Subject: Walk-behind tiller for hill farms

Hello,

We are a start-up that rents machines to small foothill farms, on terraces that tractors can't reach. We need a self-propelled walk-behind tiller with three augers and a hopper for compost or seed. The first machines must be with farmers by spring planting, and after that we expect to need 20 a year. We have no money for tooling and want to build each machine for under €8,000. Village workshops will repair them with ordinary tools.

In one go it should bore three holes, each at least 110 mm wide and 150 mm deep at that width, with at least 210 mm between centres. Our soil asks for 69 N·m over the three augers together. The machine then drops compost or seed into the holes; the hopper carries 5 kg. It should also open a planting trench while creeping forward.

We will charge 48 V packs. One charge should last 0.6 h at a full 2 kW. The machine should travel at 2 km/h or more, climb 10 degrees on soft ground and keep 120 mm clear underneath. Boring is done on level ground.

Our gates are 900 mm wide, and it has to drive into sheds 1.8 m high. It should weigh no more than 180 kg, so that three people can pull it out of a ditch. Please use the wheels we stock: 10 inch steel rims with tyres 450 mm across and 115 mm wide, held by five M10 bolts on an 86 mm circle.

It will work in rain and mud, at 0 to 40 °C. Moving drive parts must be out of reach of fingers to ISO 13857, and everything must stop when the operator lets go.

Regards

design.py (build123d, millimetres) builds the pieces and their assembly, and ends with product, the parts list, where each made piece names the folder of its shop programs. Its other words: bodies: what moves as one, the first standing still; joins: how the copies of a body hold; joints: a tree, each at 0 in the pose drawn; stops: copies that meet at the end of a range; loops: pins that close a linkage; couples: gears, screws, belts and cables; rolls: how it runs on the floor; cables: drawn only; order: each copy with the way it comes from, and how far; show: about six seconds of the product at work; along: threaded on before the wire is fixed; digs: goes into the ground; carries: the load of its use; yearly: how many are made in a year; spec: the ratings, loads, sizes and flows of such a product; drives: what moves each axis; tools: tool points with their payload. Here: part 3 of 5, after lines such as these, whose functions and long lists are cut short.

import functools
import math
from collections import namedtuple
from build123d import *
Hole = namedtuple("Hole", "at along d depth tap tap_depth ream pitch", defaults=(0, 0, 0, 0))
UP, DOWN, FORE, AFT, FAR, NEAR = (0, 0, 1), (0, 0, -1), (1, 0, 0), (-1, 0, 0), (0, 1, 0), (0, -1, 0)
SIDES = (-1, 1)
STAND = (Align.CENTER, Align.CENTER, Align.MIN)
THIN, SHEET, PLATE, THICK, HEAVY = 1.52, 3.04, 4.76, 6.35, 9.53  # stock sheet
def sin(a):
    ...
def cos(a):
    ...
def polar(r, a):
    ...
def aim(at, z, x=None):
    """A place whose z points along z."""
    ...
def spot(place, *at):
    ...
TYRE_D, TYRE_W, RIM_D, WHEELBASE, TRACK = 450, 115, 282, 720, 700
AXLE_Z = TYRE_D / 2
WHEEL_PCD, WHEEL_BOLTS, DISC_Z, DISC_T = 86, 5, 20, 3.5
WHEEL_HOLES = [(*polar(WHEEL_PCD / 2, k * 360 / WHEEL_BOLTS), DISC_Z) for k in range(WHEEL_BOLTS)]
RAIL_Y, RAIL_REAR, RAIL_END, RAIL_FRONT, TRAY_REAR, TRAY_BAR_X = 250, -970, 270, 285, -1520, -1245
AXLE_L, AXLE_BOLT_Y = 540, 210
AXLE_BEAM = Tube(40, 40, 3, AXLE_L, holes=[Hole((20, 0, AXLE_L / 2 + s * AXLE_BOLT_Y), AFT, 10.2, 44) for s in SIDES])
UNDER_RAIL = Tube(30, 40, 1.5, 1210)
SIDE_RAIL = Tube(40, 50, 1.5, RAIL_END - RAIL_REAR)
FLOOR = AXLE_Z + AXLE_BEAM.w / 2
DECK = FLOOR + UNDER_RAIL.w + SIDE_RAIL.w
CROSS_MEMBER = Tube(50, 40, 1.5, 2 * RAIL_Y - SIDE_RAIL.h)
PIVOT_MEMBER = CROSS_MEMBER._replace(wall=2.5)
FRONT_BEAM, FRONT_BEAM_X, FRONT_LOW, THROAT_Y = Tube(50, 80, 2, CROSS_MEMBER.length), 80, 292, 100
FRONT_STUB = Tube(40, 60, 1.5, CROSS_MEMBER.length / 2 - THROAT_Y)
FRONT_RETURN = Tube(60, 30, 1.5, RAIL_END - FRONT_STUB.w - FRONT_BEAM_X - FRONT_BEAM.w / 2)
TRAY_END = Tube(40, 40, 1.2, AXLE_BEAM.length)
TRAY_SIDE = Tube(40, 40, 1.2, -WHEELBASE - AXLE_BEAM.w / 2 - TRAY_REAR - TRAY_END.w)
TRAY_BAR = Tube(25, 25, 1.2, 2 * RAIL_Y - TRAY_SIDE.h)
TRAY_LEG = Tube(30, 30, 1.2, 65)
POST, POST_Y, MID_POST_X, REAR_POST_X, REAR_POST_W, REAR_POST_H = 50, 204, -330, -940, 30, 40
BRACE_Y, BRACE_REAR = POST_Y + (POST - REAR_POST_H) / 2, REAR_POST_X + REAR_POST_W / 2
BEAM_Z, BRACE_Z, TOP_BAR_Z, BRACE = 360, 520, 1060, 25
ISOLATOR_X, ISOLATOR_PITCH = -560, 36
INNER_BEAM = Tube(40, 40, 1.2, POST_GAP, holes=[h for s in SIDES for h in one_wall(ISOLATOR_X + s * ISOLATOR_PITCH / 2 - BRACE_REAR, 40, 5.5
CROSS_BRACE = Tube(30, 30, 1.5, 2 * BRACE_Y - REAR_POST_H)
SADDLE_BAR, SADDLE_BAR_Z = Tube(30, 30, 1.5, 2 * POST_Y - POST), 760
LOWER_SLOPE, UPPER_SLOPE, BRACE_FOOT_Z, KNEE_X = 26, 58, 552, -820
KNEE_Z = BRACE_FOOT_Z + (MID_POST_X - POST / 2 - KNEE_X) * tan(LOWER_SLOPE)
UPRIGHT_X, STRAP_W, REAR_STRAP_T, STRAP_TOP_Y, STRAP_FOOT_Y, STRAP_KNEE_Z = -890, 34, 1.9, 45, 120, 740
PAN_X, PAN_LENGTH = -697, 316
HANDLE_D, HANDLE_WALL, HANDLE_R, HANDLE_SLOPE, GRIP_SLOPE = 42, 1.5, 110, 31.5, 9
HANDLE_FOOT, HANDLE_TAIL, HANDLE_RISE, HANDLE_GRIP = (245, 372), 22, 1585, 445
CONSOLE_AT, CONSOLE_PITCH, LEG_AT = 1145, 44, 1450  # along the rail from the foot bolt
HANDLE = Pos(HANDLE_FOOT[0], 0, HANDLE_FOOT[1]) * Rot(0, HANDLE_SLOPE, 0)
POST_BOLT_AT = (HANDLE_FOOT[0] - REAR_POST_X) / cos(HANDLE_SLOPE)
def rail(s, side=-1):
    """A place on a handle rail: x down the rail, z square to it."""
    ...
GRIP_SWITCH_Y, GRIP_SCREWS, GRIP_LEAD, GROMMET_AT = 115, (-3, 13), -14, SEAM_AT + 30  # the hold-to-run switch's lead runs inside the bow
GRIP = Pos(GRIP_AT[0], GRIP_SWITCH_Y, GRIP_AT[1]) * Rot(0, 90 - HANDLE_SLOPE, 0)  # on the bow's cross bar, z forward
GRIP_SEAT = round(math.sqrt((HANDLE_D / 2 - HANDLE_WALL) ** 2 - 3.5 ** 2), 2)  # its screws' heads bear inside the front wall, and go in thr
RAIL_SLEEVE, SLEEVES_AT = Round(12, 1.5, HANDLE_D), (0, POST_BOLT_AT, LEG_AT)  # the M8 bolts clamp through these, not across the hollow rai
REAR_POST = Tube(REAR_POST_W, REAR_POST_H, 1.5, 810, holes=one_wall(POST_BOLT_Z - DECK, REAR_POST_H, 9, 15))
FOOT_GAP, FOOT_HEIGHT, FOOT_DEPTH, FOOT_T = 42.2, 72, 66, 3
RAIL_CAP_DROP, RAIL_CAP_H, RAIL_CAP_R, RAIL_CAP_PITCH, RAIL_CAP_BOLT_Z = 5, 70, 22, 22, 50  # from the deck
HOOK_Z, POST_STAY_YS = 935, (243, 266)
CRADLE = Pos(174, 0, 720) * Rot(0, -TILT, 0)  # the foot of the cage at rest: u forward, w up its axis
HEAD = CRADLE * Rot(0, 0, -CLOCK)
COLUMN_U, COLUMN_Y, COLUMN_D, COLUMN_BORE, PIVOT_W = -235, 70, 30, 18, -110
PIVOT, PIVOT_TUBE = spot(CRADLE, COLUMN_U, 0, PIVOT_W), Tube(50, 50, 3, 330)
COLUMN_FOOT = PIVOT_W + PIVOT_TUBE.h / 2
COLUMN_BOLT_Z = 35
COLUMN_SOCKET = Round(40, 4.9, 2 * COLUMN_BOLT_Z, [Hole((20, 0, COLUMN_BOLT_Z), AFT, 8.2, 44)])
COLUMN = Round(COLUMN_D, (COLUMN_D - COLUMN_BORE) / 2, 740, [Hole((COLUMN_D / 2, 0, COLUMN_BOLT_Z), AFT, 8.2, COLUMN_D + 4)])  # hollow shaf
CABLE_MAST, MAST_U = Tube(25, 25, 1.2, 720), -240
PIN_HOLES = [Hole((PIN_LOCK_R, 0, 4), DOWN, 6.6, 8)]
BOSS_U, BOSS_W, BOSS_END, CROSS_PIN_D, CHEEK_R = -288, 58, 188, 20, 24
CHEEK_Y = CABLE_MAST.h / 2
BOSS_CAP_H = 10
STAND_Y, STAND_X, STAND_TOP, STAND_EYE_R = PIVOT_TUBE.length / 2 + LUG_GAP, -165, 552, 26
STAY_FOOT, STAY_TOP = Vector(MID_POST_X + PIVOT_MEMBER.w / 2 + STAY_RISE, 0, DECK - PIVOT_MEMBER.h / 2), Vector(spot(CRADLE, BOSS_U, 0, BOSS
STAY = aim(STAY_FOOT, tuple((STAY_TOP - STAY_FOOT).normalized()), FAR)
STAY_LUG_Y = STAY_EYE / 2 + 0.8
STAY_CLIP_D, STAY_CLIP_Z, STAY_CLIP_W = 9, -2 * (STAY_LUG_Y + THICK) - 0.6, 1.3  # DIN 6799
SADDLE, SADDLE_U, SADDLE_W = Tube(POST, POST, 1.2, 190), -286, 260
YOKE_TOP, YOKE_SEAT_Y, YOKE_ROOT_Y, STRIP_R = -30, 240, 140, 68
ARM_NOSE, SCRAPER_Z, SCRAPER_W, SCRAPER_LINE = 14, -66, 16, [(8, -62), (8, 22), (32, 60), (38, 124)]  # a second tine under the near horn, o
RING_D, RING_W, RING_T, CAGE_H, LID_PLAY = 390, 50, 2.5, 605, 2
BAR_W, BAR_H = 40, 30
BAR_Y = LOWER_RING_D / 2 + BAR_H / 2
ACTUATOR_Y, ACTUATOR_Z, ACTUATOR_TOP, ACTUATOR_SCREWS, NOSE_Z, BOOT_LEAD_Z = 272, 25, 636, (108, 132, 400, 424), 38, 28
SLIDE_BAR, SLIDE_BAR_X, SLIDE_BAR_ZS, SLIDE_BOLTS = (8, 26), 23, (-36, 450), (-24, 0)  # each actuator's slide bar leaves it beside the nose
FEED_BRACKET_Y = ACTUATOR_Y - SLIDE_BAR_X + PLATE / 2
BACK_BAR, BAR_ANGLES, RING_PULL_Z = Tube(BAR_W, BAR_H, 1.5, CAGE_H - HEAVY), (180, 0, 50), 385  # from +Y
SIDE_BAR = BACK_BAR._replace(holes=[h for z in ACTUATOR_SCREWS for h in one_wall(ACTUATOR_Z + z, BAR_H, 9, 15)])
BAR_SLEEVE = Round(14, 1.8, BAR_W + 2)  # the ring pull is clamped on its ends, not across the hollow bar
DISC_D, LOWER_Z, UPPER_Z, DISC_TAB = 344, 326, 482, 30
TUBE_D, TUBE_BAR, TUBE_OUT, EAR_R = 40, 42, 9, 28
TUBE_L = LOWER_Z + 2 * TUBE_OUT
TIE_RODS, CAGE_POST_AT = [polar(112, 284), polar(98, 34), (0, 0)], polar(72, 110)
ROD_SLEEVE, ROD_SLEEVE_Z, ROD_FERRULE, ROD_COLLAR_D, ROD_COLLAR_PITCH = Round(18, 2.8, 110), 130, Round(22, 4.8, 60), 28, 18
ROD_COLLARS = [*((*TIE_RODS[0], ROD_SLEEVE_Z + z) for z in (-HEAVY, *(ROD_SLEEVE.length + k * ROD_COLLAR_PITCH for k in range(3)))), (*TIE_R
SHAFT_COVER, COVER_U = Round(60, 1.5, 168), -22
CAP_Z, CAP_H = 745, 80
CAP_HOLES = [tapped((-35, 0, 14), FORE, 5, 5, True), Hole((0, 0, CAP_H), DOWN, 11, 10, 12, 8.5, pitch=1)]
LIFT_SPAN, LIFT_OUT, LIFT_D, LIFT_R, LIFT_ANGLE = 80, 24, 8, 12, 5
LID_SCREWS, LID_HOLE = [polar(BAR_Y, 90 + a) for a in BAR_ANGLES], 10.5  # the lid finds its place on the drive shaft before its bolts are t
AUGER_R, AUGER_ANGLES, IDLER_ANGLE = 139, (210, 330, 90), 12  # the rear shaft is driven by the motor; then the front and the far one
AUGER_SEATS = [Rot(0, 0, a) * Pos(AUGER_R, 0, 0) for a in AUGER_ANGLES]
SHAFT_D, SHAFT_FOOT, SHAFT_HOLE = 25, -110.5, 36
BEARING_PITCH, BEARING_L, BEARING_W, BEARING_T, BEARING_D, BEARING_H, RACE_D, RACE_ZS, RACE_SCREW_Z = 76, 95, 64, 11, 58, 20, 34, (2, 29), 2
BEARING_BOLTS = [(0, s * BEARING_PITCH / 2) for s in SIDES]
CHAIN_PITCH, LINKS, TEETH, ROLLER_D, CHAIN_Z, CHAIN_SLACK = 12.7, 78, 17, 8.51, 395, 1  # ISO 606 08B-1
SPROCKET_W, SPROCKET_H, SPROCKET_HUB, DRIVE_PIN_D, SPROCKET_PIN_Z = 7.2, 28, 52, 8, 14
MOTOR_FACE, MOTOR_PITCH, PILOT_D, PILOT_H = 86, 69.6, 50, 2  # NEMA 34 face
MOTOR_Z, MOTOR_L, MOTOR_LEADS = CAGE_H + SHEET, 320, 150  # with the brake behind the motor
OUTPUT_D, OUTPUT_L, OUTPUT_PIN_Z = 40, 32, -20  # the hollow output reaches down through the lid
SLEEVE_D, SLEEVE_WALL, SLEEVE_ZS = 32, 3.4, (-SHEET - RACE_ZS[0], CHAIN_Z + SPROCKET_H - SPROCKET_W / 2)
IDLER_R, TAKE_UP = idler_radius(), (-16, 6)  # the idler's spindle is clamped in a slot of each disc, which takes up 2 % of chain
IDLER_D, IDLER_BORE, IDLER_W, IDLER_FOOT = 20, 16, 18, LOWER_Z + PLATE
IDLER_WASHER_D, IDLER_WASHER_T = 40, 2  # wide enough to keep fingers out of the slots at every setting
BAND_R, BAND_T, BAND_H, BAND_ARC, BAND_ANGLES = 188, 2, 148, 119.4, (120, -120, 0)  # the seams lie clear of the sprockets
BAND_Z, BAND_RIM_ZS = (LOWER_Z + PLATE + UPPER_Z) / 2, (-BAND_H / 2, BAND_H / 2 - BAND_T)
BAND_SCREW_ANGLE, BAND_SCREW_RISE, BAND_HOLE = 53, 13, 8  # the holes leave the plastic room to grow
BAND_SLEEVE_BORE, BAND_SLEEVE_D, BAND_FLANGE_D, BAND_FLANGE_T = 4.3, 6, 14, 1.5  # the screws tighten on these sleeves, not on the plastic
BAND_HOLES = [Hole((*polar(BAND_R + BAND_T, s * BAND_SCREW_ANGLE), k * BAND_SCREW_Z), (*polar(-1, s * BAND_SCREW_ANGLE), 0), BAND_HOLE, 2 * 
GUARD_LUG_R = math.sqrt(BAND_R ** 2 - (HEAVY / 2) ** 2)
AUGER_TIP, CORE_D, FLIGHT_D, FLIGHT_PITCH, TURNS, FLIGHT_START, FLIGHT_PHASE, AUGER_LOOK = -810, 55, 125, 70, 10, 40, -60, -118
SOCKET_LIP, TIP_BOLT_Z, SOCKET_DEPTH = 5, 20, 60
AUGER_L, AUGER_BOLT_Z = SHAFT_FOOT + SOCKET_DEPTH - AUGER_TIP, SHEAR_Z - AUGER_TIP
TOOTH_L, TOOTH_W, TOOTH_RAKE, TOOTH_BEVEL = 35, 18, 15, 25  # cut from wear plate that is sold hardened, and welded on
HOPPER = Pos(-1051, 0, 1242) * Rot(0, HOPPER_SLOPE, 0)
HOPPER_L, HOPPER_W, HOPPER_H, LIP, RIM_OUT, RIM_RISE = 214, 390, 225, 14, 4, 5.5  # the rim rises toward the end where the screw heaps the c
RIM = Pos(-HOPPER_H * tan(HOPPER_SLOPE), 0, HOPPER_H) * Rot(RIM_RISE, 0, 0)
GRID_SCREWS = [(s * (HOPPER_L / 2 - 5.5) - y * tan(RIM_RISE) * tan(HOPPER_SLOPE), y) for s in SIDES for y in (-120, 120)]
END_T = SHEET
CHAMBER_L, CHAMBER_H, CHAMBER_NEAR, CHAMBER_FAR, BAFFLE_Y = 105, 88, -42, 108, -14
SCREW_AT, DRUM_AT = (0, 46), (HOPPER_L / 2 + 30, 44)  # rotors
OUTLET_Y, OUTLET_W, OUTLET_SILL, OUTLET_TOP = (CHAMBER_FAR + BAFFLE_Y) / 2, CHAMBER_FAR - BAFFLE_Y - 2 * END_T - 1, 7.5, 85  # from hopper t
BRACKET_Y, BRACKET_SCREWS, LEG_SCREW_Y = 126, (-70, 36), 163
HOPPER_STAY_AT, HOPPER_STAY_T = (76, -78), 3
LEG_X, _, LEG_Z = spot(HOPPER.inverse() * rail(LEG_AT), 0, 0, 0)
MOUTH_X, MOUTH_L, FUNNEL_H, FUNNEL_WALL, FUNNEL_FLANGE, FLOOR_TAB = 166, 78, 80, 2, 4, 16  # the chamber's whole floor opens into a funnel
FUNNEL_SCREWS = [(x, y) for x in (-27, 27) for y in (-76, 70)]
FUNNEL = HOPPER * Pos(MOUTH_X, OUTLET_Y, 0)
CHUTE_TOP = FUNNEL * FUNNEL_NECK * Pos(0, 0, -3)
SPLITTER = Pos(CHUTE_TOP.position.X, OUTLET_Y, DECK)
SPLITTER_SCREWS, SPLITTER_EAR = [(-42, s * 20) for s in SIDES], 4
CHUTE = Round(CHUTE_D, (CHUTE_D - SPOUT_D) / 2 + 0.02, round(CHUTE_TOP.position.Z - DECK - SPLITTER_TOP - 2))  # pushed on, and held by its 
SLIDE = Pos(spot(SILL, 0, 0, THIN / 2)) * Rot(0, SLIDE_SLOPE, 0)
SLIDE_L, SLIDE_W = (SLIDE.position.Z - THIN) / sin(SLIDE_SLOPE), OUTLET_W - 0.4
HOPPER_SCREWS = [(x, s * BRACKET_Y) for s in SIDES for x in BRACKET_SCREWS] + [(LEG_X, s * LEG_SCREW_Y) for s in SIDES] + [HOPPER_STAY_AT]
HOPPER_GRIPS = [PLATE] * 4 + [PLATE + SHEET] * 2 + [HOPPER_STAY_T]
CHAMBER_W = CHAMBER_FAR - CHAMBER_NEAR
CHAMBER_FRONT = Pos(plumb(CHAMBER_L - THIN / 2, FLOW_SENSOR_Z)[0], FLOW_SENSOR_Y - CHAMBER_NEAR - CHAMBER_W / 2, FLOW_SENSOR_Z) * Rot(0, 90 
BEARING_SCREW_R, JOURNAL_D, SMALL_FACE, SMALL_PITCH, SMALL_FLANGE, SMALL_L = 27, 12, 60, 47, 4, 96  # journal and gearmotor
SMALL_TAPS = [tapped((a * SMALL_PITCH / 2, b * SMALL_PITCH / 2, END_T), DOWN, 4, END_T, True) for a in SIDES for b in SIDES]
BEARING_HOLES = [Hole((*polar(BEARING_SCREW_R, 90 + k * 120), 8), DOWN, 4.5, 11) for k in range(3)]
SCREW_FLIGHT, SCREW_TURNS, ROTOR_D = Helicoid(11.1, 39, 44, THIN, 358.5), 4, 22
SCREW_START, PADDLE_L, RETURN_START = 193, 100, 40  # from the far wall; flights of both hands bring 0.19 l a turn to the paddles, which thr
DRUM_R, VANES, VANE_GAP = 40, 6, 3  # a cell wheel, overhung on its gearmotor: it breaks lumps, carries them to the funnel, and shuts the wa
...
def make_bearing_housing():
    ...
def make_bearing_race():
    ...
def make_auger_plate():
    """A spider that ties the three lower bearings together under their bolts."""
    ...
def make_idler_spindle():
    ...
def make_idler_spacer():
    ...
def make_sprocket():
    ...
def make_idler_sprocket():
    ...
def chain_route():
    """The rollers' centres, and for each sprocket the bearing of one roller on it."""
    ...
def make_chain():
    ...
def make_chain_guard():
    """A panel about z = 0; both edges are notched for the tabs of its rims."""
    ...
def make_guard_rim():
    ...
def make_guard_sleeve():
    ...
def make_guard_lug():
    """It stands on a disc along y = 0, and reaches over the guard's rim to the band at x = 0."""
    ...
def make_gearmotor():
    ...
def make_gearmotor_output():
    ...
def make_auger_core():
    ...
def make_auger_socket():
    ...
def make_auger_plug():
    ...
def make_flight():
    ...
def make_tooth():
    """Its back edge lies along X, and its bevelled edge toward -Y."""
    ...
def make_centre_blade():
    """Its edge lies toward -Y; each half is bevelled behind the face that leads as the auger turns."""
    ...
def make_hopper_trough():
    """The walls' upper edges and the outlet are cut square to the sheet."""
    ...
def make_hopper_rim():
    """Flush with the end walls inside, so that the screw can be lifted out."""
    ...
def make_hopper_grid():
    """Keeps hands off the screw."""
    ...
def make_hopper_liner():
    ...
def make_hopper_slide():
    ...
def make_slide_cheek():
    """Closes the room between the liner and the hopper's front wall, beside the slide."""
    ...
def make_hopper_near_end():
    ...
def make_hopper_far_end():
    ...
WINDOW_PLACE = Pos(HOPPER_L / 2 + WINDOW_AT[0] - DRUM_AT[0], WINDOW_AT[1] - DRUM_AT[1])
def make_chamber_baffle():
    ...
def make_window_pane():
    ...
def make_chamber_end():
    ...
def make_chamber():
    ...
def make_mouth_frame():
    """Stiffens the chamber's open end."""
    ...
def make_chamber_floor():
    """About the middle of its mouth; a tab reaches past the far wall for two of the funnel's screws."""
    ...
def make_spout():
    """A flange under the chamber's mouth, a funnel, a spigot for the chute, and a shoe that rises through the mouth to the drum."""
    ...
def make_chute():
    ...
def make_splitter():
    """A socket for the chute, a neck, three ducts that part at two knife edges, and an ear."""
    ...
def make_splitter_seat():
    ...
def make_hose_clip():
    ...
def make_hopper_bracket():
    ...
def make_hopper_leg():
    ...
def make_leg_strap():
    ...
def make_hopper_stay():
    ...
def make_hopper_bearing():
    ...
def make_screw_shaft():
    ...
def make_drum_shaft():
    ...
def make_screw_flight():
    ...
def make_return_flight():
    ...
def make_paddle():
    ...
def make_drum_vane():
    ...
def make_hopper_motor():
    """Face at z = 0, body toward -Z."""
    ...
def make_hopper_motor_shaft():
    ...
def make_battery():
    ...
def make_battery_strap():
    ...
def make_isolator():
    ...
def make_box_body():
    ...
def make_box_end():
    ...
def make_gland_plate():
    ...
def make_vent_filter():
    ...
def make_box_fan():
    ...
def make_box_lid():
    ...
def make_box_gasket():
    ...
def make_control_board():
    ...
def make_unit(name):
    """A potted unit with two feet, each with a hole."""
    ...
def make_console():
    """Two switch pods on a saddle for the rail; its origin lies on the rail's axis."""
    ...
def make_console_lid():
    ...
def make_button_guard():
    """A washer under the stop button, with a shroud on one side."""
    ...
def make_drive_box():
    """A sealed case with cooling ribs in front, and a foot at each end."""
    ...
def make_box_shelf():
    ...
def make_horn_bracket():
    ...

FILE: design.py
def make_horn():
    """A round housing on a foot, its mouth toward -Y."""
    r, half = HORN_D / 2, HORN_L / 2
    bell = aim((0, 0, r + 1), NEAR) * turned([(0, -half), (r - 6, -half), (r, 6 - half), (r, half - 2), (r - 2, half), (r - 12, half), (r - 16, 0), (12, 0), (8, 18), (0, 18)])
    with BuildPart() as piece:
        with BuildSketch():
            RectangleRounded(HORN_PITCH + 16, 36, 5)
            with GridLocations(HORN_PITCH, 1, 2, 1):
                Circle(2.75, mode=Mode.SUBTRACT)
        extrude(amount=HORN_FOOT)
        add(bell)
    return piece.part


def make_flow_sensor():
    return turned([(0, -7), (8, -7), (8, 0), (13, 0), (13, 10), (0, 10)])


def make_stop_button():
    return turned([(0, -30), (11, -30), (11, 0), (19, 0), (19, 4), (11, 6), (11, 12), (17, 13), (17, 19), (12, 23), (0, 24)])


def make_run_switch():
    return turned([(0, -24), (8, -24), (8, 0), (12, 0), (12, 14), (7, 24), (7, 165), (5, 168), (0, 168)])


def make_speed_knob():
    return turned([(0, -20), (8, -20), (8, 0), (12, 0), (12, 30), (10, 32), (10, 44), (13, 46), (13, 78), (10, 82), (0, 82)])


def make_toggle():
    with BuildPart() as piece:
        rod(6, -3, 5)
        with Locations((0, 0, -13)):
            Box(13, 8, 10, align=STAND)
        rod(3, 5, 14.7)
    return piece.part


def make_tie(*outline):
    with BuildPart() as piece:
        with BuildSketch():
            Polygon(*outline, align=None)
            offset(amount=TIE_T)
            Polygon(*outline, align=None, mode=Mode.SUBTRACT)
        extrude(amount=TIE_W)
    return piece.part


def make_gland():
    return turned([(5, -8), (8, -8), (8, 0), (10.6, 0), (10.6, 20), (7.6, 25), (5, 25)])


def make_panel_socket():
    return turned([(5, -8), (8, -8), (8, 0), (10.5, 0), (10.5, 3), (8, 3), (8, 11), (5, 11)])


def make_panel_plug():
    return turned([(8, 4), (10, 4), (10, 14), (9, 15), (9, 32), (6.5, 40), (5, 40), (5, 11), (8, 11)])


def make_grommet():
    return turned([(2.1, -1.2), (5.5, -1.2), (5.5, 0), (4, 0), (4, 2.3), (5.5, 2.3), (5.5, 3.5), (2.1, 3.5)])


def make_hole_plug():
    return turned([(0, -3), (3.6, -3), (4.03, -2.5), (4.03, 0), (5.5, 0), (5, 0.8), (0, 1)])


def make_grip_switch():
    """A housing on a saddle for the bow, with a paddle along it; its origin lies on the tube's axis."""
    with BuildPart() as piece:
        with BuildSketch(Plane.XY.offset(17)):
            RectangleRounded(24, 42, 4)
        extrude(amount=26)
        with BuildSketch(Plane.XY.offset(37)):
            RectangleRounded(18, 110, 6, align=(Align.CENTER, Align.MAX))
        extrude(amount=5)
        Cylinder(HANDLE_D / 2, 42, rotation=(90, 0, 0), mode=Mode.SUBTRACT)
        drill([Hole((0, y, HANDLE_D / 2), UP, 4, 12) for y in GRIP_SCREWS])
    return piece.part


def make_plumb_sensor():
    return turned([(0, -6), (6, -6), (6, 0), (10, 0), (10, 4), (6, 4), (6, 22), (0, 22)])


# ---------------------------------------------------------------- standard parts
HEXAGON = {4: (7, 2.8, 5), 5: (8, 3.5, 6.2), 6: (10, 4, 7), 8: (13, 5.3, 9.2), 10: (16, 6.4, 11.4), 12: (18, 7.5, 14.4), 16: (24, 10, 19.6)}  # across flats, head, locking nut
SOCKET_HEAD = {3: (5.6, 2.4), 4: (7, 4), 5: (8.5, 5), 6: (10, 6), 8: (13, 8)}
BUTTON_HEAD = {4: (7.6, 2.2), 5: (9.5, 2.75), 6: (10.5, 3.3), 2.9: (5.5, 2.4)}


@functools.cache
def make_bolt(d, length):
    with BuildPart() as piece:
        with BuildSketch():
            RegularPolygon(HEXAGON[d][0] / 2, 6, major_radius=False)
        extrude(amount=HEXAGON[d][1])
        rod(d, -length, 0)
    return piece.part


@functools.cache
def make_screw(d, length, button=False):
    head, height = (BUTTON_HEAD if button else SOCKET_HEAD)[d]
    with BuildPart() as piece:
        rod(head, 0, height)
        if button:
            fillet(piece.edges().sort_by(Axis.Z)[-1], 0.7 * height)
        rod(d, -length, 0)
        with BuildSketch(Plane.XY.offset(height)):
            RegularPolygon(0.35 * d, 6, major_radius=False)
        extrude(amount=-height / 2, mode=Mode.SUBTRACT)
    return piece.part


@functools.cache
def make_nut(d, flats=None, height=None):
    with BuildPart() as piece:
        with BuildSketch():
            RegularPolygon((flats or HEXAGON[d][0]) / 2, 6, major_radius=False)
            Circle(d / 2, mode=Mode.SUBTRACT)
        extrude(amount=height or HEXAGON[d][2])
    return piece.part


@functools.cache
def make_sleeve(bore, outside, z0, z1):
    """Washers, pins, studs and set screws."""
    return turned([(bore / 2, z0), (outside / 2, z0), (outside / 2, z1), (bore / 2, z1)])


def make_clinch_nut():
    return turned([(2, -0.9), (2.7, -0.9), (2.7, 0), (3.95, 0), (3.95, 2), (2, 2)])


# ---------------------------------------------------------------- places
FLIP = Rot(180, 0, 0)
WHEELS = [aim((x, s * TRACK / 2, AXLE_Z), (0, s, 0), UP) for x in (0, -WHEELBASE) for s in SIDES]
PHASES = chain_route()[1]


def lift(z):
    return Pos(0, 0, z)


def paired(place, y, t=THICK):
    """Two upright plates whose inner faces lie y from the middle."""
    return [place * aim((0, s * y + t * (s > 0), 0), NEAR) for s in SIDES]


def shaft_place(angle, phase):
    """A shaft, turned by whole teeth from where the chain holds it until its auger lines up with the others."""
    tooth = 360 / TEETH
    return HEAD * Pos(*polar(AUGER_R, angle)) * Rot(0, 0, phase + tooth * round((AUGER_LOOK - FLIGHT_PHASE - phase) / tooth))


SHAFTS = [shaft_place(a, phase) for a, phase in zip(AUGER_ANGLES, PHASES[:2] + PHASES[3:])]
AUGERS = [p * lift(AUGER_TIP) for p in SHAFTS]
IDLER = HEAD * Pos(*polar(IDLER_R, IDLER_ANGLE)) * Rot(0, 0, PHASES[2])
IDLER_ENDS = [IDLER * lift(LOWER_Z) * FLIP, IDLER * lift(UPPER_Z + PLATE)]
GUARDS = [HEAD * lift(BAND_Z) * Rot(0, 0, a) for a in BAND_ANGLES]
GUARD_LUGS = [panel * Rot(0, 0, s * BAND_SCREW_ANGLE) * aim((GUARD_LUG_R, 0, k * (UPPER_Z - BAND_Z)), (0, k, 0)) for panel in GUARDS for s in SIDES for k in SIDES]
GUARD_FIXINGS = [panel * aim(hole.at, hole.along) * FLIP for panel in GUARDS for hole in BAND_HOLES]
ON_DISC = lift(LOWER_Z + PLATE) * Rot(0, 0, 180)  # each upper bearing stands close under its sprocket, on the side away from the pin's hole
BEARINGS = [HEAD * seat * face for face in (lift(-SHEET) * FLIP, ON_DISC) for seat in AUGER_SEATS]
BEARING_GRIPS = [(SHEET, SHEET)] * 3 + [(PLATE, 0)] * 3  # the plates behind and on each bearing's flange
BOLT_SEATS, NUT_SEATS = zip(*[(place * Pos(*p, -behind) * FLIP, place * Pos(*p, BEARING_T + on)) for place, (behind, on) in zip(BEARINGS, BEARING_GRIPS) for p in BEARING_BOLTS])
ACTUATORS = [HEAD * Pos(0, s * ACTUATOR_Y, ACTUATOR_Z) * Rot(0, 0, -s * 90) for s in SIDES]
BRACKET_PLACES = [HEAD * Pos(0, s * FEED_BRACKET_Y) * Rot(0, 0, s * 90) for s in SIDES]
BAR_PLACES = [HEAD * Rot(0, 0, a) * Pos(0, BAR_Y, 0) for a in BAR_ANGLES]
RING_PULL = BAR_PLACES[0] * aim((-BAR_SLEEVE.length / 2, 0, RING_PULL_Z), AFT)
MOTOR, COVER = HEAD * AUGER_SEATS[0] * lift(MOTOR_Z), CRADLE * Pos(COVER_U, 0) * Rot(0, 0, -90)
MOTOR_FIXINGS = [MOTOR * Pos(a * MOTOR_PITCH / 2, b * MOTOR_PITCH / 2) for a in SIDES for b in SIDES]
COLUMN_PLACES, GUIDE_PLACES = ([CRADLE * Pos(COLUMN_U, s * COLUMN_Y, w) for s in SIDES] for w in (COLUMN_FOOT, -TUBE_OUT))
GUIDE_ENDS = [p * end for p in GUIDE_PLACES for end in (FLIP, lift(TUBE_L))]
MAST = CRADLE * Pos(MAST_U, 0, COLUMN_FOOT)
YOKE_ARMS = [CRADLE * Pos(COLUMN_U, s * YOKE_ROOT_Y) * Rot(0, 0, yoke_reach(s)[1]) * aim((0, THICK / 2, 0), NEAR) for s in SIDES]
PIVOT_ENDS, PIVOT_PINS = ([Pos(PIVOT) * aim((0, s * y, 0), (0, s, 0), DOWN) for s in SIDES] for y in (PIVOT_TUBE.length / 2, STAND_Y + THICK))
BOSS_ENDS = [Pos(STAY_TOP) * aim((0, s * BOSS_END, 0), (0, s, 0)) for s in SIDES]
FORK = aim(STAY_FOOT, FORE, DOWN)
AXLE_BOLTS = [aim((x, s * AXLE_BOLT_Y, AXLE_Z), FORE) for x in (0, -WHEELBASE) for s in SIDES]
ROTORS = [HOPPER * aim((SCREW_AT[0], HOPPER_W / 2, SCREW_AT[1]), NEAR, UP), HOPPER * aim((DRUM_AT[0], CHAMBER_FAR, DRUM_AT[1]), NEAR, (cos(60), 0, -sin(60)))]
VANE_PLACES = [ROTORS[1] * Rot(0, 0, (k + 0.5) * 360 / VANES) for k in range(VANES)]
PADDLES = [ROTORS[0] * Rot(0, 0, s * 90) for s in SIDES]
HOPPER_MOTORS = [HOPPER * aim((x, y, z), NEAR) for (x, z), y in ((SCREW_AT, HOPPER_W / 2), (DRUM_AT, CHAMBER_FAR))]
NEAR_END, BAFFLE = (HOPPER * aim((x, y, z), NEAR) for (x, z), y in ((SCREW_AT, -HOPPER_W / 2), (DRUM_AT, BAFFLE_Y)))
CHAMBER_PLACE = HOPPER * Pos(HOPPER_L / 2, CHAMBER_NEAR + CHAMBER_W / 2, 0)
FLOW_SENSOR, HORN = CHAMBER_PLACE * CHAMBER_FRONT, Pos(HORN_X, -BRACE_Y, HORN_Z)
LEG_PLACES = [HOPPER * Pos(LEG_X, 0, 0) * Rot(0, 0, s * 90) for s in SIDES]
ISOLATOR = aim((ISOLATOR_X, -BRACE_Y - INNER_BEAM.h / 2, BEAM_Z), NEAR)
GLAND_PLATE = BOX * aim((0, BOX_L / 2 + THIN, 0), NEAR)
ENTRIES = {name: GLAND_PLATE * Pos(x, z, 0) * FLIP for name, (x, z) in GLANDS.items()}
CONSOLE_ENTRIES = [CONSOLE * aim((CONSOLE_REAR, *p), AFT) for p in CONSOLE_GLANDS]
GLAND_PLACES = [ENTRIES[name] for name in HEAVY_CIRCUITS] + CONSOLE_ENTRIES
SOCKET_PLACES = [place for name, place in ENTRIES.items() if name not in HEAVY_CIRCUITS]
BOX_END = BOX * aim((0, -BOX_L / 2, 0), NEAR)
VENT_PLACES = [BOX_END * Pos(p) for p in VENTS]
CAP_BOLTS = [aim((RAIL_FRONT, s * RAIL_Y + k * RAIL_CAP_PITCH / 2, DECK + RAIL_CAP_BOLT_Z), FORE) for s in SIDES for k in SIDES]
GROMMET = rail(GROMMET_AT) * Pos(0, 0, -HANDLE_D / 2)
STOP_BUTTON = CONSOLE * aim((STOP_AT[0], -CONSOLE_W / 2 - GUARD_T, STOP_AT[1]), NEAR)
RUN_SWITCH, SPEED_KNOB, *LID_SCREW_PLACES = (CONSOLE * aim((x, CONSOLE_W / 2 + CONSOLE_WALL, z), FAR) for x, z in (RUN_AT, KNOB_AT, *CONSOLE_SCREWS))
CONSOLE_FIXINGS = [CONSOLE * Pos(s * CONSOLE_PITCH / 2, 0) for s in SIDES]
RAIL_BOLTS = {s: [aim(spot(rail(s, k), 0, 0, 0), (0, k, 0)) for k in SIDES] for s in SLEEVES_AT}
RAIL_SLEEVES = [place for places in RAIL_BOLTS.values() for place in places]
KNEE = [(KNEE_X, s * BRACE_Y, KNEE_Z) for s in SIDES]


def lengthwise(x, y, z):
    return aim((x, y, z), FORE)


def crosswise(x, z, tube):
    return aim((x, -tube.length / 2, z), FAR)


def sloping(at, slope):
    """Up and toward the rear."""
    return aim(at, (-cos(slope), 0, sin(slope)), (sin(slope), 0, cos(slope)))


def ends(places, tube, which=SIDES):
    """The open ends of a tube, each facing out."""
    return [place * (Pos(0, 0, tube.length) if end > 0 else FLIP) for place in places for end in which]


def at(places, part, step=Pos()):
    return [place * step * part for place in places]


UNDER_RAIL_PLACES, SIDE_RAIL_PLACES = ([lengthwise(RAIL_REAR, s * RAIL_Y, z) for s in SIDES] for z in (FLOOR + UNDER_RAIL.w / 2, DECK - SIDE_RAIL.w / 2))
TRAY_END_PLACE = crosswise(TRAY_REAR + TRAY_END.w / 2, AXLE_Z, TRAY_END)
TRAY_LEG_PLACES = [Pos(TRAY_BAR_X, s * RAIL_Y, AXLE_Z - TRAY_SIDE.w / 2 - TRAY_LEG.length) for s in SIDES]
REAR_POST_PLACES = [Pos(REAR_POST_X, s * BRACE_Y, DECK) * Rot(0, 0, 90 - s * 90) for s in SIDES]
SADDLE_PLACES = [CRADLE * Pos(SADDLE_U, s * POST_Y, SADDLE_W) for s in SIDES]
STUB_PLACES = [aim((RAIL_END - FRONT_STUB.w / 2, s * THROAT_Y, FRONT_LOW + FRONT_STUB.h / 2), (0, s, 0)) for s in SIDES]
PLUGGED = {"Under rail plug": UNDER_RAIL, "Side rail plug": SIDE_RAIL, "Tray end plug": TRAY_END, "Tray leg plug": TRAY_LEG, "Rear post plug": REAR_POST, "Saddle plug": SADDLE,
           "Front stub plug": FRONT_STUB, "Cable mast plug": CABLE_MAST}
PLUGS = dict(zip(PLUGGED, (ends(UNDER_RAIL_PLACES, UNDER_RAIL), ends(SIDE_RAIL_PLACES, SIDE_RAIL), ends([TRAY_END_PLACE], TRAY_END), ends(TRAY_LEG_PLACES, TRAY_LEG, [-1]),
                           ends(REAR_POST_PLACES, REAR_POST, [1]), ends(SADDLE_PLACES, SADDLE), ends(STUB_PLACES, FRONT_STUB, [-1]), ends([MAST], CABLE_MAST, [1]))))

if __name__ == "__main__":
    assembly = Compound(children=[
        *at([crosswise(x, AXLE_Z, AXLE_BEAM) for x in (0, -WHEELBASE)], make_axle_beam()),  # Axle beam
        *at(UNDER_RAIL_PLACES, make_under_rail()),  # Under rail
        *at(SIDE_RAIL_PLACES, make_side_rail()),  # Side rail
        *at([lengthwise(RAIL_FRONT, s * RAIL_Y, DECK) for s in SIDES], make_rail_cap()),  # Rail cap
        *at(CAP_BOLTS, make_bolt(6, 16), lift(SHEET)),  # Rail cap bolt
        *at(CAP_BOLTS, make_nut(6), FLIP * lift(FOOT_T)),  # Rail cap nut
        *at([crosswise(x, DECK - CROSS_MEMBER.h / 2, CROSS_MEMBER) for x in (STAND_X, REAR_POST_X)], make_cross_member()),  # Cross member
        crosswise(MID_POST_X, DECK - PIVOT_MEMBER.h / 2, PIVOT_MEMBER) * make_pivot_member(),  # Pivot member-1
        crosswise(FRONT_BEAM_X, FRONT_LOW + FRONT_BEAM.h / 2, FRONT_BEAM) * make_front_beam(),  # Front beam-1
        *at(paired(Pos(FRONT_BEAM_X, 0, DECK), FRONT_BEAM.length / 2, SHEET), make_beam_cap()),  # Beam cap
        *at(STUB_PLACES, make_front_stub()),  # Front stub
        *at([lengthwise(FRONT_BEAM_X + FRONT_BEAM.w / 2, s * (THROAT_Y + FRONT_RETURN.h / 2), FRONT_LOW + FRONT_RETURN.w / 2) for s in SIDES], make_front_return()),  # Front return
        *at([lengthwise(TRAY_REAR + TRAY_END.w, s * RAIL_Y, AXLE_Z) for s in SIDES], make_tray_side()),  # Tray side
        TRAY_END_PLACE * make_tray_end(),  # Tray end-1
        crosswise(TRAY_BAR_X, AXLE_Z, TRAY_BAR) * make_tray_bar(),  # Tray bar-1
        *at(TRAY_LEG_PLACES, make_tray_leg()),  # Tray leg
        PAN * make_floor_pan(),  # Floor pan-1
        *at([aim((PAN_X + s * (BATTERY[0] / 2 + BATTERY_PLAY), BATTERY_Y, PAN_TOP), (s, 0, 0), (0, s, 0)) for s in SIDES], make_battery_stop()),  # Battery stop
        SPLITTER * make_splitter_seat(),  # Splitter seat-1
        *at([DRIVE_BOX_PLACE * Pos(*p, -THICK) for p in DRIVE_BOX_SCREWS], make_box_shelf()),  # Box shelf
        *at(REAR_POST_PLACES, make_rear_post()),  # Rear post
        *at([Pos(REAR_POST_X, s * y, DECK) for s in SIDES for y in POST_STAY_YS], make_post_stay()),  # Post stay
        *at([Pos(MID_POST_X, s * POST_Y, DECK) for s in SIDES], make_middle_post()),  # Middle post
        *at(SADDLE_PLACES, make_saddle()),  # Saddle
        crosswise(MID_POST_X, SADDLE_BAR_Z, SADDLE_BAR) * make_saddle_bar(),  # Saddle bar-1
        *at([lengthwise(BRACE_REAR, s * BRACE_Y, BEAM_Z) for s in SIDES], make_inner_beam()),  # Inner beam
        *at([lengthwise(BRACE_REAR, s * BRACE_Y, BRACE_Z) for s in SIDES], make_level_brace()),  # Level brace
        *at([sloping((MID_POST_X - POST / 2, s * BRACE_Y, BRACE_FOOT_Z), LOWER_SLOPE) for s in SIDES], make_lower_brace()),  # Lower brace
        *at([sloping(p, UPPER_SLOPE) for p in KNEE], make_upper_brace()),  # Upper brace
        *at([crosswise(REAR_POST_X, z, CROSS_BRACE) for z in (BRACE_Z, TOP_BAR_Z)], make_cross_brace()),  # Cross brace
        *at([Pos(UPRIGHT_X, s * BRACE_Y, BRACE_Z + BRACE / 2) for s in SIDES], make_brace_upright()),  # Brace upright
        *at([aim((REAR_POST_X - (CROSS_BRACE.w + REAR_STRAP_T) / 2, 0, 0), (s, 0, 0), (0, s, 0)) for s in SIDES], make_rear_strap(), lift(-REAR_STRAP_T / 2)),  # Rear strap
        *at([aim((REAR_POST_X, s * (BRACE_Y + (REAR_POST_H - SHEET) / 2), HOOK_Z), (0, s, 0), UP) for s in SIDES], make_cable_hook()),  # Cable hook
        Pos(0, -BRACE_Y) * make_horn_bracket(),  # Horn bracket-1
        *at([aim((RAIL_FRONT, s * RAIL_Y, DECK + FOOT_HEIGHT / 2), AFT, FAR) * Rot(0, 0, 180) for s in SIDES], make_foot_bracket()),  # Foot bracket
        *at(paired(Pos(), STAND_Y), make_head_stand()),  # Head stand
        *at(paired(FORK, STAY_LUG_Y), make_stay_lug()),  # Stay lug
        Pos(0, HOPPER_STAY_AT[1]) * make_hopper_stay(),  # Hopper stay-1
        *at([Pos(0, s * BRACKET_Y, 0) for s in SIDES], make_hopper_bracket()),  # Hopper bracket
        *at([rail(-HANDLE_TAIL, s) * aim((0, 0, 0), AFT) for s in SIDES], make_handle_rail()),  # Handle rail
        *at(RAIL_SLEEVES, make_rail_sleeve(), lift(-HANDLE_D / 2)),  # Rail sleeve
        HANDLE * make_handle_bow(),  # Handle bow-1
        HANDLE * GRIP * make_grip_switch(),  # Grip switch-1
        *at([HANDLE * GRIP * Pos(0, y, GRIP_SEAT) * FLIP for y in GRIP_SCREWS], make_screw(4, 10)),  # Grip switch screw
        *at([HANDLE * GRIP * Pos(0, y, -HANDLE_D / 2) * FLIP for y in GRIP_SCREWS], make_hole_plug()),  # Hole plug
        GROMMET * make_grommet(),  # Grommet-1
        *at(RAIL_BOLTS[0], make_bolt(8, 60), lift(FOOT_GAP / 2 + FOOT_T)),  # Foot bolt
        *at(RAIL_BOLTS[0], make_nut(8), FLIP * lift(FOOT_GAP / 2 + FOOT_T)),  # Foot nut
        *at(RAIL_BOLTS[POST_BOLT_AT], make_screw(8, 55), FLIP * lift(HANDLE_D / 2 + REAR_POST.wall)),  # Post bolt
        *at(RAIL_BOLTS[POST_BOLT_AT], make_nut(8), lift(HANDLE_D / 2)),  # Post nut
        *at(PLUGS["Under rail plug"], make_end_plug(UNDER_RAIL)),  # Under rail plug
        *at(PLUGS["Side rail plug"], make_end_plug(SIDE_RAIL)),  # Side rail plug
        *at(PLUGS["Tray end plug"], make_end_plug(TRAY_END)),  # Tray end plug
        *at(PLUGS["Tray leg plug"], make_end_plug(TRAY_LEG)),  # Tray leg plug
        *at(PLUGS["Rear post plug"], make_end_plug(REAR_POST)),  # Rear post plug
        *at(PLUGS["Saddle plug"], make_end_plug(SADDLE)),  # Saddle plug
        *at(PLUGS["Front stub plug"], make_end_plug(FRONT_STUB)),  # Front stub plug
        *at(WHEELS, make_axle_bush()),  # Axle bush

        *at(WHEELS, make_hub_motor()),  # Hub motor
        *at(WHEELS, make_wheel_hub()),  # Wheel hub
        *at(AXLE_BOLTS, make_bolt(10, 55), lift(AXLE_BEAM.w / 2)),  # Axle bolt
        *at(AXLE_BOLTS, make_nut(10), FLIP * lift(AXLE_BEAM.w / 2)),  # Axle nut
        *at(WHEELS, make_rim()),  # Rim
        *at(WHEELS, make_tyre()),  # Tyre
        *at([p * Pos(hole) for p in WHEELS for hole in WHEEL_HOLES], make_bolt(10, 16), lift(DISC_T)),  # Wheel bolt

        CRADLE * crosswise(COLUMN_U, PIVOT_W, PIVOT_TUBE) * make_pivot_tube(),  # Pivot tube-1
        *at(COLUMN_PLACES, make_column_socket()),  # Column socket
        *at(COLUMN_PLACES, make_column()),  # Column
        *at(COLUMN_PLACES, make_bolt(8, 55), aim((COLUMN_SOCKET.d / 2, 0, COLUMN_BOLT_Z), FORE)),  # Column bolt
        *at(COLUMN_PLACES, make_nut(8), aim((-COLUMN_SOCKET.d / 2, 0, COLUMN_BOLT_Z), AFT)),  # Column nut
        *at(COLUMN_PLACES, make_sleeve(0, COLUMN_BORE - 0.1, -5, 0), lift(COLUMN.length)),  # Column plug
        MAST * make_cable_mast(),  # Cable mast-1
        *at(PLUGS["Cable mast plug"], make_end_plug(CABLE_MAST)),  # Cable mast plug
        *at(paired(CRADLE, CHEEK_Y), make_tilt_cheek()),  # Tilt cheek
        *at(BOSS_ENDS, make_tilt_boss(), FLIP),  # Tilt boss
        BOSS_ENDS[0] * FLIP * make_cross_pin(),  # Cross pin-1
        *at(BOSS_ENDS, make_boss_cap()),  # Boss cap
        *at(BOSS_ENDS, make_screw(6, 20, True), lift(BOSS_CAP_H)),  # Boss cap screw
        YOKE_ARMS[0] * make_near_yoke_arm(),  # Near yoke arm-1
        YOKE_ARMS[1] * make_far_yoke_arm(),  # Far yoke arm-1
        HEAD * lift(YOKE_TOP - PLATE) * make_near_yoke_plate(),  # Near yoke plate-1
        HEAD * lift(YOKE_TOP - PLATE) * make_far_yoke_plate(),  # Far yoke plate-1
        YOKE_ARMS[0] * aim((yoke_reach(-1)[0] + ARM_NOSE, SCRAPER_Z, THICK / 2), FAR) * make_scraper(),  # Scraper-1
        *at(BRACKET_PLACES, make_feed_bracket()),  # Feed bracket
        *at([p * aim((PLATE / 2, 0, ACTUATOR_Z + z), FORE) for p in BRACKET_PLACES for z in SLIDE_BOLTS], make_bolt(8, 12)),  # Slide bolt
        *at(PIVOT_ENDS, make_pivot_boss()),  # Pivot boss
        *at(PIVOT_ENDS, make_pivot_bush()),  # Pivot bush
        *at(PIVOT_PINS, make_pivot_pin()),  # Pivot pin
        *at(PIVOT_PINS, make_screw(6, 10), Pos(PIN_HOLES[0].at)),  # Pivot pin screw

        HEAD * lift(-SHEET) * make_bottom_plate(),  # Bottom plate-1
        HEAD * make_lower_ring(),  # Lower ring-1
        BAR_PLACES[0] * make_near_bar(),  # Near bar-1
        BAR_PLACES[1] * make_side_bar(),  # Side bar-1
        BAR_PLACES[2] * make_back_bar(),  # Back bar-1
        *at(BAR_PLACES, make_bar_cap(), lift(SIDE_BAR.length)),  # Bar cap
        HEAD * lift(LOWER_Z) * make_lower_disc(),  # Lower disc-1
        HEAD * lift(UPPER_Z) * make_upper_disc(),  # Upper disc-1
        *at(GUIDE_PLACES, make_guide_tube()),  # Guide tube
        *at(GUIDE_ENDS, make_bush()),  # Guide bush
        *at([HEAD * Pos(p) for p in TIE_RODS], make_tie_rod()),  # Tie rod
        HEAD * Pos(*TIE_RODS[0], ROD_SLEEVE_Z) * make_rod_sleeve(),  # Rod sleeve-1
        HEAD * Pos(*TIE_RODS[1], LOWER_Z - ROD_FERRULE.length) * make_rod_ferrule(),  # Rod ferrule-1
        *at([HEAD * Pos(p) for p in ROD_COLLARS], make_rod_collar()),  # Rod collar
        HEAD * Pos(CAGE_POST_AT) * make_cage_post(),  # Cage post-1
        RING_PULL * FLIP * make_bar_sleeve(),  # Bar sleeve-1
        RING_PULL * make_ring_pull(),  # Ring pull-1
        RING_PULL * FLIP * lift(BAR_SLEEVE.length) * make_nut(10),  # Ring pull nut-1
        HEAD * lift(CAGE_H) * make_top_plate(),  # Top plate-1
        HEAD * lift(CAGE_H - RING_W) * make_upper_ring(),  # Upper ring-1
        COVER * lift(CAGE_H + SHEET) * make_shaft_cover(),  # Shaft cover-1
        COVER * lift(CAP_Z) * make_shaft_cap(),  # Shaft cap-1
        COVER * lift(CAP_Z) * aim((-SHAFT_COVER.d / 2 - 6, 0, CAP_HOLES[0].at[2]), AFT) * make_sleeve(0, 5, -6, 0),  # Cap set screw-1
        COVER * lift(CAP_Z + CAP_H) * make_plumb_sensor(),  # Plumb sensor-1
        HEAD * Rot(0, 0, LIFT_ANGLE) * Pos(math.sqrt((RING_D / 2) ** 2 - ((LIFT_SPAN - LIFT_D) / 2) ** 2), 0, CAGE_H - RING_W / 2) * make_lid_handle(),  # Lid handle-1
        *at([HEAD * Pos(x, y, CAGE_H + SHEET) for x, y in LID_SCREWS], make_sleeve(8.4, 16, 0, 1.6)),  # Lid washer
        *at([HEAD * Pos(x, y, CAGE_H + SHEET + 1.6) for x, y in LID_SCREWS], make_bolt(8, 16)),  # Lid bolt
        *at(ACTUATORS, make_feed_actuator()),  # Feed actuator
        *at(ACTUATORS, make_feed_slide()),  # Feed slide
        *at([p * aim((ACTUATOR_Y - BAR_Y - BAR_H / 2 + SIDE_BAR.wall, 0, z), FORE) for p in ACTUATORS for z in ACTUATOR_SCREWS], make_screw(8, 12)),  # Actuator screw
        ACTUATORS[0] * lift(ACTUATOR_TOP) * make_cable_boot(),  # Cable boot-1
        ACTUATORS[1] * lift(ACTUATOR_TOP) * make_elbow_gland(),  # Elbow gland-1
        STAY * make_tilt_actuator(),  # Tilt actuator-1
        STAY * make_tilt_rod(),  # Tilt rod-1
        FORK * aim((0, -STAY_LUG_Y - THICK, 0), NEAR) * make_stay_pin(),  # Stay pin-1
        FORK * aim((0, 0.1 - STAY_CLIP_Z - STAY_LUG_Y - THICK, 0), FAR) * make_sleeve(9, 18.5, 0, 1.1),  # Stay clip-1

        *at(BEARINGS, make_bearing_housing()),  # Bearing housing
        *at(BEARINGS, make_bearing_race()),  # Bearing race
        *at(BEARINGS, make_sleeve(0, 6, -6, 0), aim((SHAFT_D / 2 + 6, 0, RACE_SCREW_Z), FORE)),  # Race set screw
        HEAD * lift(-BEARING_T - 2 * SHEET) * make_auger_plate(),  # Auger plate-1
        *at(BOLT_SEATS, make_bolt(8, 30)),  # Bearing bolt
        *at(NUT_SEATS, make_nut(8)),  # Bearing nut
        SHAFTS[0] * lift(SHAFT_FOOT) * make_drive_shaft(),  # Drive shaft-1
        SHAFTS[1] * lift(SHAFT_FOOT) * make_front_shaft(),  # Front shaft-1
        SHAFTS[2] * lift(SHAFT_FOOT) * make_far_shaft(),  # Far shaft-1
        SHAFTS[1] * lift(SLEEVE_ZS[0]) * make_lower_sleeve(),  # Lower sleeve-1
        SHAFTS[1] * lift(SLEEVE_ZS[1]) * make_upper_sleeve(),  # Upper sleeve-1
        *at(SHAFTS[::2], make_dust_ring(SHAFT_D), lift(LOWER_Z)),  # Dust ring
        SHAFTS[1] * lift(LOWER_Z) * make_dust_ring(SLEEVE_D),  # Front dust ring-1
        *at(SHAFTS, make_sprocket(), lift(CHAIN_Z)),  # Sprocket
        *at(SHAFTS, make_sleeve(5, DRIVE_PIN_D, -25, 25), aim((0, 0, CHAIN_Z + SPROCKET_PIN_Z), FORE)),  # Sprocket pin
        SHAFTS[0] * aim((0, 0, MOTOR_Z + OUTPUT_PIN_Z), FORE) * make_sleeve(5, DRIVE_PIN_D, -OUTPUT_D / 2, OUTPUT_D / 2),  # Motor pin-1
        IDLER * make_idler_spindle(),  # Idler spindle-1
        IDLER * lift(IDLER_FOOT) * make_idler_spacer(),  # Idler spacer-1
        IDLER * lift(CHAIN_Z) * make_idler_sprocket(),  # Idler sprocket-1
        IDLER * lift(CHAIN_Z) * make_sleeve(IDLER_BORE, 24, -IDLER_W / 2, IDLER_W / 2),  # Idler race-1
        *at(IDLER_ENDS, make_sleeve(8.4, IDLER_WASHER_D, 0, IDLER_WASHER_T)),  # Idler washer
        *at(IDLER_ENDS, make_bolt(8, 20), lift(IDLER_WASHER_T)),  # Idler bolt
        HEAD * lift(CHAIN_Z) * make_chain(),  # Chain-1
        *at(GUARD_LUGS, make_guard_lug(), lift(-HEAVY / 2)),  # Guard lug
        *at(GUARDS, make_chain_guard()),  # Chain guard
        *at([p * lift(z) for p in GUARDS for z in BAND_RIM_ZS], make_guard_rim()),  # Guard rim
        *at(GUARD_FIXINGS, make_guard_sleeve()),  # Guard sleeve
        *at(GUARD_FIXINGS, make_screw(4, 10, True), lift(BAND_FLANGE_T)),  # Guard screw
        MOTOR * make_gearmotor(),  # Auger gearmotor-1
        SHAFTS[0] * lift(MOTOR_Z) * make_gearmotor_output(),  # Gearmotor output-1
        *at(MOTOR_FIXINGS, make_screw(6, 22), lift(10)),  # Motor screw
        *at(MOTOR_FIXINGS, make_nut(6), FLIP * lift(SHEET)),  # Motor nut

        *at(AUGERS, make_auger_core(), lift(SOCKET_LIP)),  # Auger core
        *at(AUGERS, make_auger_socket(), lift(AUGER_L)),  # Auger socket
        *at([p * Rot(0, 0, FLIGHT_PHASE) * lift(FLIGHT_START + k * FLIGHT_PITCH) for p in AUGERS for k in range(TURNS)], make_flight()),  # Flight
        *at(AUGERS, make_tooth(), Rot(0, 0, FLIGHT_PHASE) * Pos(CORE_D / 2, 0, FLIGHT_START - SHEET / 2) * Rot(TOOTH_RAKE, 0, 0)),  # Tooth
        *at(AUGERS, make_auger_plug()),  # Auger plug
        *at(AUGERS, make_centre_blade(), aim((0, PLATE / 2, 0), NEAR)),  # Centre blade
        *at(AUGERS, make_bolt(8, 70), aim((-CORE_D / 2, 0, TIP_BOLT_Z), AFT)),  # Plug bolt
        *at(AUGERS, make_nut(8), aim((CORE_D / 2, 0, TIP_BOLT_Z), FORE)),  # Plug nut
        *at(AUGERS, make_bolt(6, 65), aim((-CORE_D / 2, 0, AUGER_BOLT_Z), AFT)),  # Shear bolt
        *at(AUGERS, make_nut(6), aim((CORE_D / 2, 0, AUGER_BOLT_Z), FORE)),  # Shear bolt nut

        HOPPER * make_hopper_trough(),  # Hopper trough-1
        HOPPER * make_hopper_liner(),  # Hopper liner-1
        HOPPER * SLIDE * make_hopper_slide(),  # Hopper slide-1
        *at([HOPPER * aim((0, OUTLET_Y + s * SLIDE_W / 2 + THIN * (s > 0), 0), NEAR) for s in SIDES], make_slide_cheek()),  # Slide cheek
        NEAR_END * lift(-END_T) * make_hopper_near_end(),  # Hopper near end-1
        HOPPER_MOTORS[0] * make_hopper_far_end(),  # Hopper far end-1
        HOPPER * RIM * make_hopper_rim(),  # Hopper rim-1
        HOPPER * RIM * lift(SHEET) * make_hopper_grid(),  # Hopper grid-1
        *at([HOPPER * RIM * Pos(*p, 2 * SHEET) for p in GRID_SCREWS], make_screw(4, 8, True)),  # Grid screw
        CHAMBER_PLACE * make_chamber(),  # Chamber-1
        FUNNEL * make_chamber_floor(),  # Chamber floor-1
        HOPPER * aim((HOPPER_L / 2, CHAMBER_NEAR, 0), NEAR) * make_mouth_frame(),  # Mouth frame-1
        BAFFLE * lift(-END_T) * make_chamber_baffle(),  # Chamber baffle-1
        BAFFLE * WINDOW_PLACE * make_window_pane(),  # Window pane-1
        FLOW_SENSOR * make_flow_sensor(),  # Flow sensor-1
        FLOW_SENSOR * FLIP * lift(THIN) * make_nut(16, 19, 4),  # Sensor nut-1
        HOPPER_MOTORS[1] * make_chamber_end(),  # Chamber end-1
        FUNNEL * make_spout(),  # Spout-1
        *at([FUNNEL * Pos(*p, THIN) for p in FUNNEL_SCREWS], make_clinch_nut()),  # Spout nut
        *at([FUNNEL * Pos(*p, -FUNNEL_FLANGE) * FLIP for p in FUNNEL_SCREWS], make_screw(4, 10, True)),  # Spout screw
        CHUTE_TOP * lift(-CHUTE.length) * make_chute(),  # Chute-1
        CHUTE_TOP * lift(-22) * make_hose_clip(),  # Chute clip-1
        SPLITTER * make_splitter(),  # Splitter-1
        *at([SPLITTER * Pos(*p, THICK + SPLITTER_EAR) for p in SPLITTER_SCREWS], make_screw(5, 10)),  # Splitter screw
        *at(LEG_PLACES, make_hopper_leg()),  # Hopper leg
        *at(LEG_PLACES, make_leg_strap()),  # Leg strap
        *at(RAIL_BOLTS[LEG_AT], make_bolt(8, 65), lift(HANDLE_D / 2 + PLATE)),  # Leg bolt
        *at(RAIL_BOLTS[LEG_AT], make_nut(8), FLIP * lift(HANDLE_D / 2 + SHEET)),  # Leg nut
        *at([HOPPER * Pos(x, y, THIN) * FLIP for x, y in HOPPER_SCREWS], make_sleeve(0, 6, 0, 20)),  # Hopper stud
        *at([HOPPER * Pos(*p, -grip) * FLIP for p, grip in zip(HOPPER_SCREWS, HOPPER_GRIPS)], make_nut(6)),  # Hopper nut
        NEAR_END * make_hopper_bearing(),  # Hopper bearing-1
        *at([NEAR_END * Pos(h.at) for h in BEARING_HOLES], make_screw(4, 12, True)),  # Bearing screw
        *at(HOPPER_MOTORS, make_hopper_motor()),  # Hopper motor
        *at(ROTORS, make_hopper_motor_shaft()),  # Hopper motor shaft
        *at([p * Pos(*h.at[:2], -SMALL_FLANGE) * FLIP for p in HOPPER_MOTORS for h in SMALL_TAPS], make_screw(4, 8, True)),  # Hopper motor screw
        ROTORS[0] * lift(END_T) * make_screw_shaft(),  # Screw shaft-1
        *at([ROTORS[0] * lift(SCREW_START + k * SCREW_FLIGHT.pitch) for k in range(SCREW_TURNS)], make_screw_flight()),  # Screw flight
        ROTORS[0] * lift(RETURN_START) * make_return_flight(),  # Return flight-1
        *at(PADDLES, make_paddle(), aim((ROTOR_D / 2, SHEET / 2, SCREW_START - 2), NEAR)),  # Paddle
        ROTORS[1] * lift(END_T) * make_drum_shaft(),  # Drum shaft-1
        *at(VANE_PLACES, make_drum_vane(), aim((ROTOR_D / 2, THIN / 2, END_T + VANE_GAP), NEAR)),  # Drum vane
        *at(ROTORS, make_sleeve(0, 5, -8, 0), aim((SMALL_SHAFT / 2 + 7, 0, END_T + ROTOR_HOLES[0].at[2]), FORE)),  # Rotor set screw

        Pos(PAN_X, BATTERY_Y, PAN_TOP) * make_battery(),  # Battery-1
        *at([Pos(x, BATTERY_Y, PAN_TOP) * Rot(0, 0, 90) for x in STRAP_XS], make_battery_strap()),  # Battery strap
        *at([Pos(x, BATTERY_Y + s * STRAP_PAD_Y, PAN_TOP + BATTERY[2] + STRAP_GAP) for x in STRAP_XS for s in SIDES], make_sleeve(0, STRAP_PAD[0], -STRAP_PAD[1], 0)),  # Strap pad
        *at([BOX * Pos(x, y, THIN) for x, y in BOX_SCREWS], make_sleeve(5.3, 10, 0, 1)),  # Seal washer
        *at([Pos(x, y, PAN_TOP + (THIN + 1 if k < len(BOX_SCREWS) else STRAP_T)) for k, (x, y) in enumerate(PAN_SCREWS)], make_screw(5, 12, True)),  # Pan screw
        *at([Pos(x, y, FLOOR) * FLIP for x, y in PAN_SCREWS], make_nut(5)),  # Pan nut
        ISOLATOR * make_isolator(),  # Isolator-1
        *at([ISOLATOR * Pos(s * ISOLATOR_PITCH / 2, 0, -INNER_BEAM.wall) * FLIP for s in SIDES], make_screw(5, 10)),  # Isolator screw
        DRIVE_BOX_PLACE * make_drive_box(),  # Wheel controller-1
        *at([DRIVE_BOX_PLACE * Pos(*p, DRIVE_BOX_FOOT) for p in DRIVE_BOX_SCREWS], make_screw(6, 10)),  # Controller screw
        HORN * make_horn(),  # Horn-1
        *at([HORN * Pos(s * HORN_PITCH / 2, 0, HORN_FOOT) for s in SIDES], make_screw(5, 8)),  # Horn screw
        BOX * make_box_body(),  # Box body-1
        BOX_END * make_box_end(),  # Box end-1
        *at(VENT_PLACES, make_vent_filter(), lift(THIN)),  # Vent filter
        VENT_PLACES[0] * FLIP * make_box_fan(),  # Box fan-1
        *at([VENT_PLACES[0] * Pos(*p, THIN + FILTER_T) for p in VENT_SCREWS], make_screw(4, 30, True)),  # Fan screw
        *at([VENT_PLACES[1] * Pos(*p, THIN + FILTER_T) for p in VENT_SCREWS], make_screw(4, 16, True)),  # Filter screw
        *at([place * Pos(*p, -t) * FLIP for place, t in zip(VENT_PLACES, (FAN_T, 0)) for p in VENT_SCREWS], make_nut(4)),  # Vent nut
        GLAND_PLATE * make_gland_plate(),  # Gland plate-1
        BOX * lift(BOX_H) * make_box_gasket(),  # Box gasket-1
        *at([BOX * Pos(x, y, BOX_H) for x, y in BOX_LID_SCREWS], make_sleeve(4.3, LID_SPACER_D, 0, GASKET_T)),  # Lid spacer
        BOX * lift(BOX_H + GASKET_T) * make_box_lid(),  # Box lid-1
        *at([BOX * Pos(x, y, BOX_H - THIN) * FLIP for x, y in BOX_LID_SCREWS], make_clinch_nut()),  # Clinch nut
        *at([BOX * Pos(x, y, BOX_H + GASKET_T + THIN) for x, y in BOX_LID_SCREWS], make_screw(4, 8, True)),  # Box lid screw
        *at([BOX * Pos(x, y) for x, y in UNIT_STUDS], make_sleeve(0, 4, 0, 12)),  # Unit stud
        *at([BOX * Pos(x, y, THIN + 2) for x, y in UNIT_STUDS], make_nut(4)),  # Unit nut
        BOX * Pos(*UNITS["controller"][0], THIN) * make_unit("controller"),  # Motor controller-1
        BOX * Pos(*UNITS["contactor"][0], THIN) * make_unit("contactor"),  # Contactor-1
        BOX * Pos(*UNITS["converter"][0], THIN) * make_unit("converter"),  # Converter-1
        BOX * Pos(*UNITS["fuse"][0], THIN) * make_unit("fuse"),  # Coil fuse-1
        *at([BOX * Pos(BOARD_AT) * Pos(p) for p in BOARD_HOLES], make_sleeve(3, 4.2, 0, STANDOFF_H)),  # Standoff
        BOX * Pos(*BOARD_AT, STANDOFF_H) * make_control_board(),  # Control board-1
        *at([BOX * Pos(*BOARD_AT, STANDOFF_H + 1.6) * Pos(p) for p in BOARD_HOLES], make_screw(3, 6)),  # Board screw
        *at(GLAND_PLACES, make_gland()),  # Gland

        *at(SOCKET_PLACES, make_panel_socket()),  # Panel socket
        *at(SOCKET_PLACES, make_panel_plug()),  # Panel plug
        *at([p * FLIP * lift(t) for places, t in ((ENTRIES.values(), THIN), (CONSOLE_ENTRIES, CONSOLE_WALL)) for p in places], make_nut(16, 19, 4)),  # Gland nut
        CONSOLE * make_console(),  # Console-1
        CONSOLE * aim((0, CONSOLE_W / 2, 0), NEAR) * make_console_lid(),  # Console lid-1
        *at(LID_SCREW_PLACES, make_screw(2.9, 13, True)),  # Console lid screw
        *at(CONSOLE_FIXINGS, make_sleeve(5.3, 10, 0, 1), lift(CONSOLE_FLOOR)),  # Console washer
        *at(CONSOLE_FIXINGS, make_nut(5), lift(CONSOLE_FLOOR + 1)),  # Console nut
        *at(CONSOLE_FIXINGS, make_screw(5, 60), FLIP * lift(HANDLE_D / 2)),  # Console screw
        STOP_BUTTON * lift(-GUARD_T) * make_button_guard(),  # Button guard-1
        STOP_BUTTON * make_stop_button(),  # Stop button-1
        STOP_BUTTON * FLIP * lift(GUARD_T + CONSOLE_WALL) * make_nut(22, 27, 5),  # Stop button nut-1
        RUN_SWITCH * make_run_switch(),  # Run switch-1
        SPEED_KNOB * make_speed_knob(),  # Speed knob-1
        *at([RUN_SWITCH, SPEED_KNOB], make_nut(16, 19, 4), FLIP * lift(CONSOLE_WALL)),  # Switch nut
        *at([CONSOLE * aim((x, -CONSOLE_W / 2, z), NEAR) for x, z in TOGGLES], make_toggle()),  # Toggle
        *at([CONSOLE * aim((x, -CONSOLE_W / 2, z), NEAR) for x, z in TOGGLES], make_nut(6, 10, 3)),  # Toggle nut
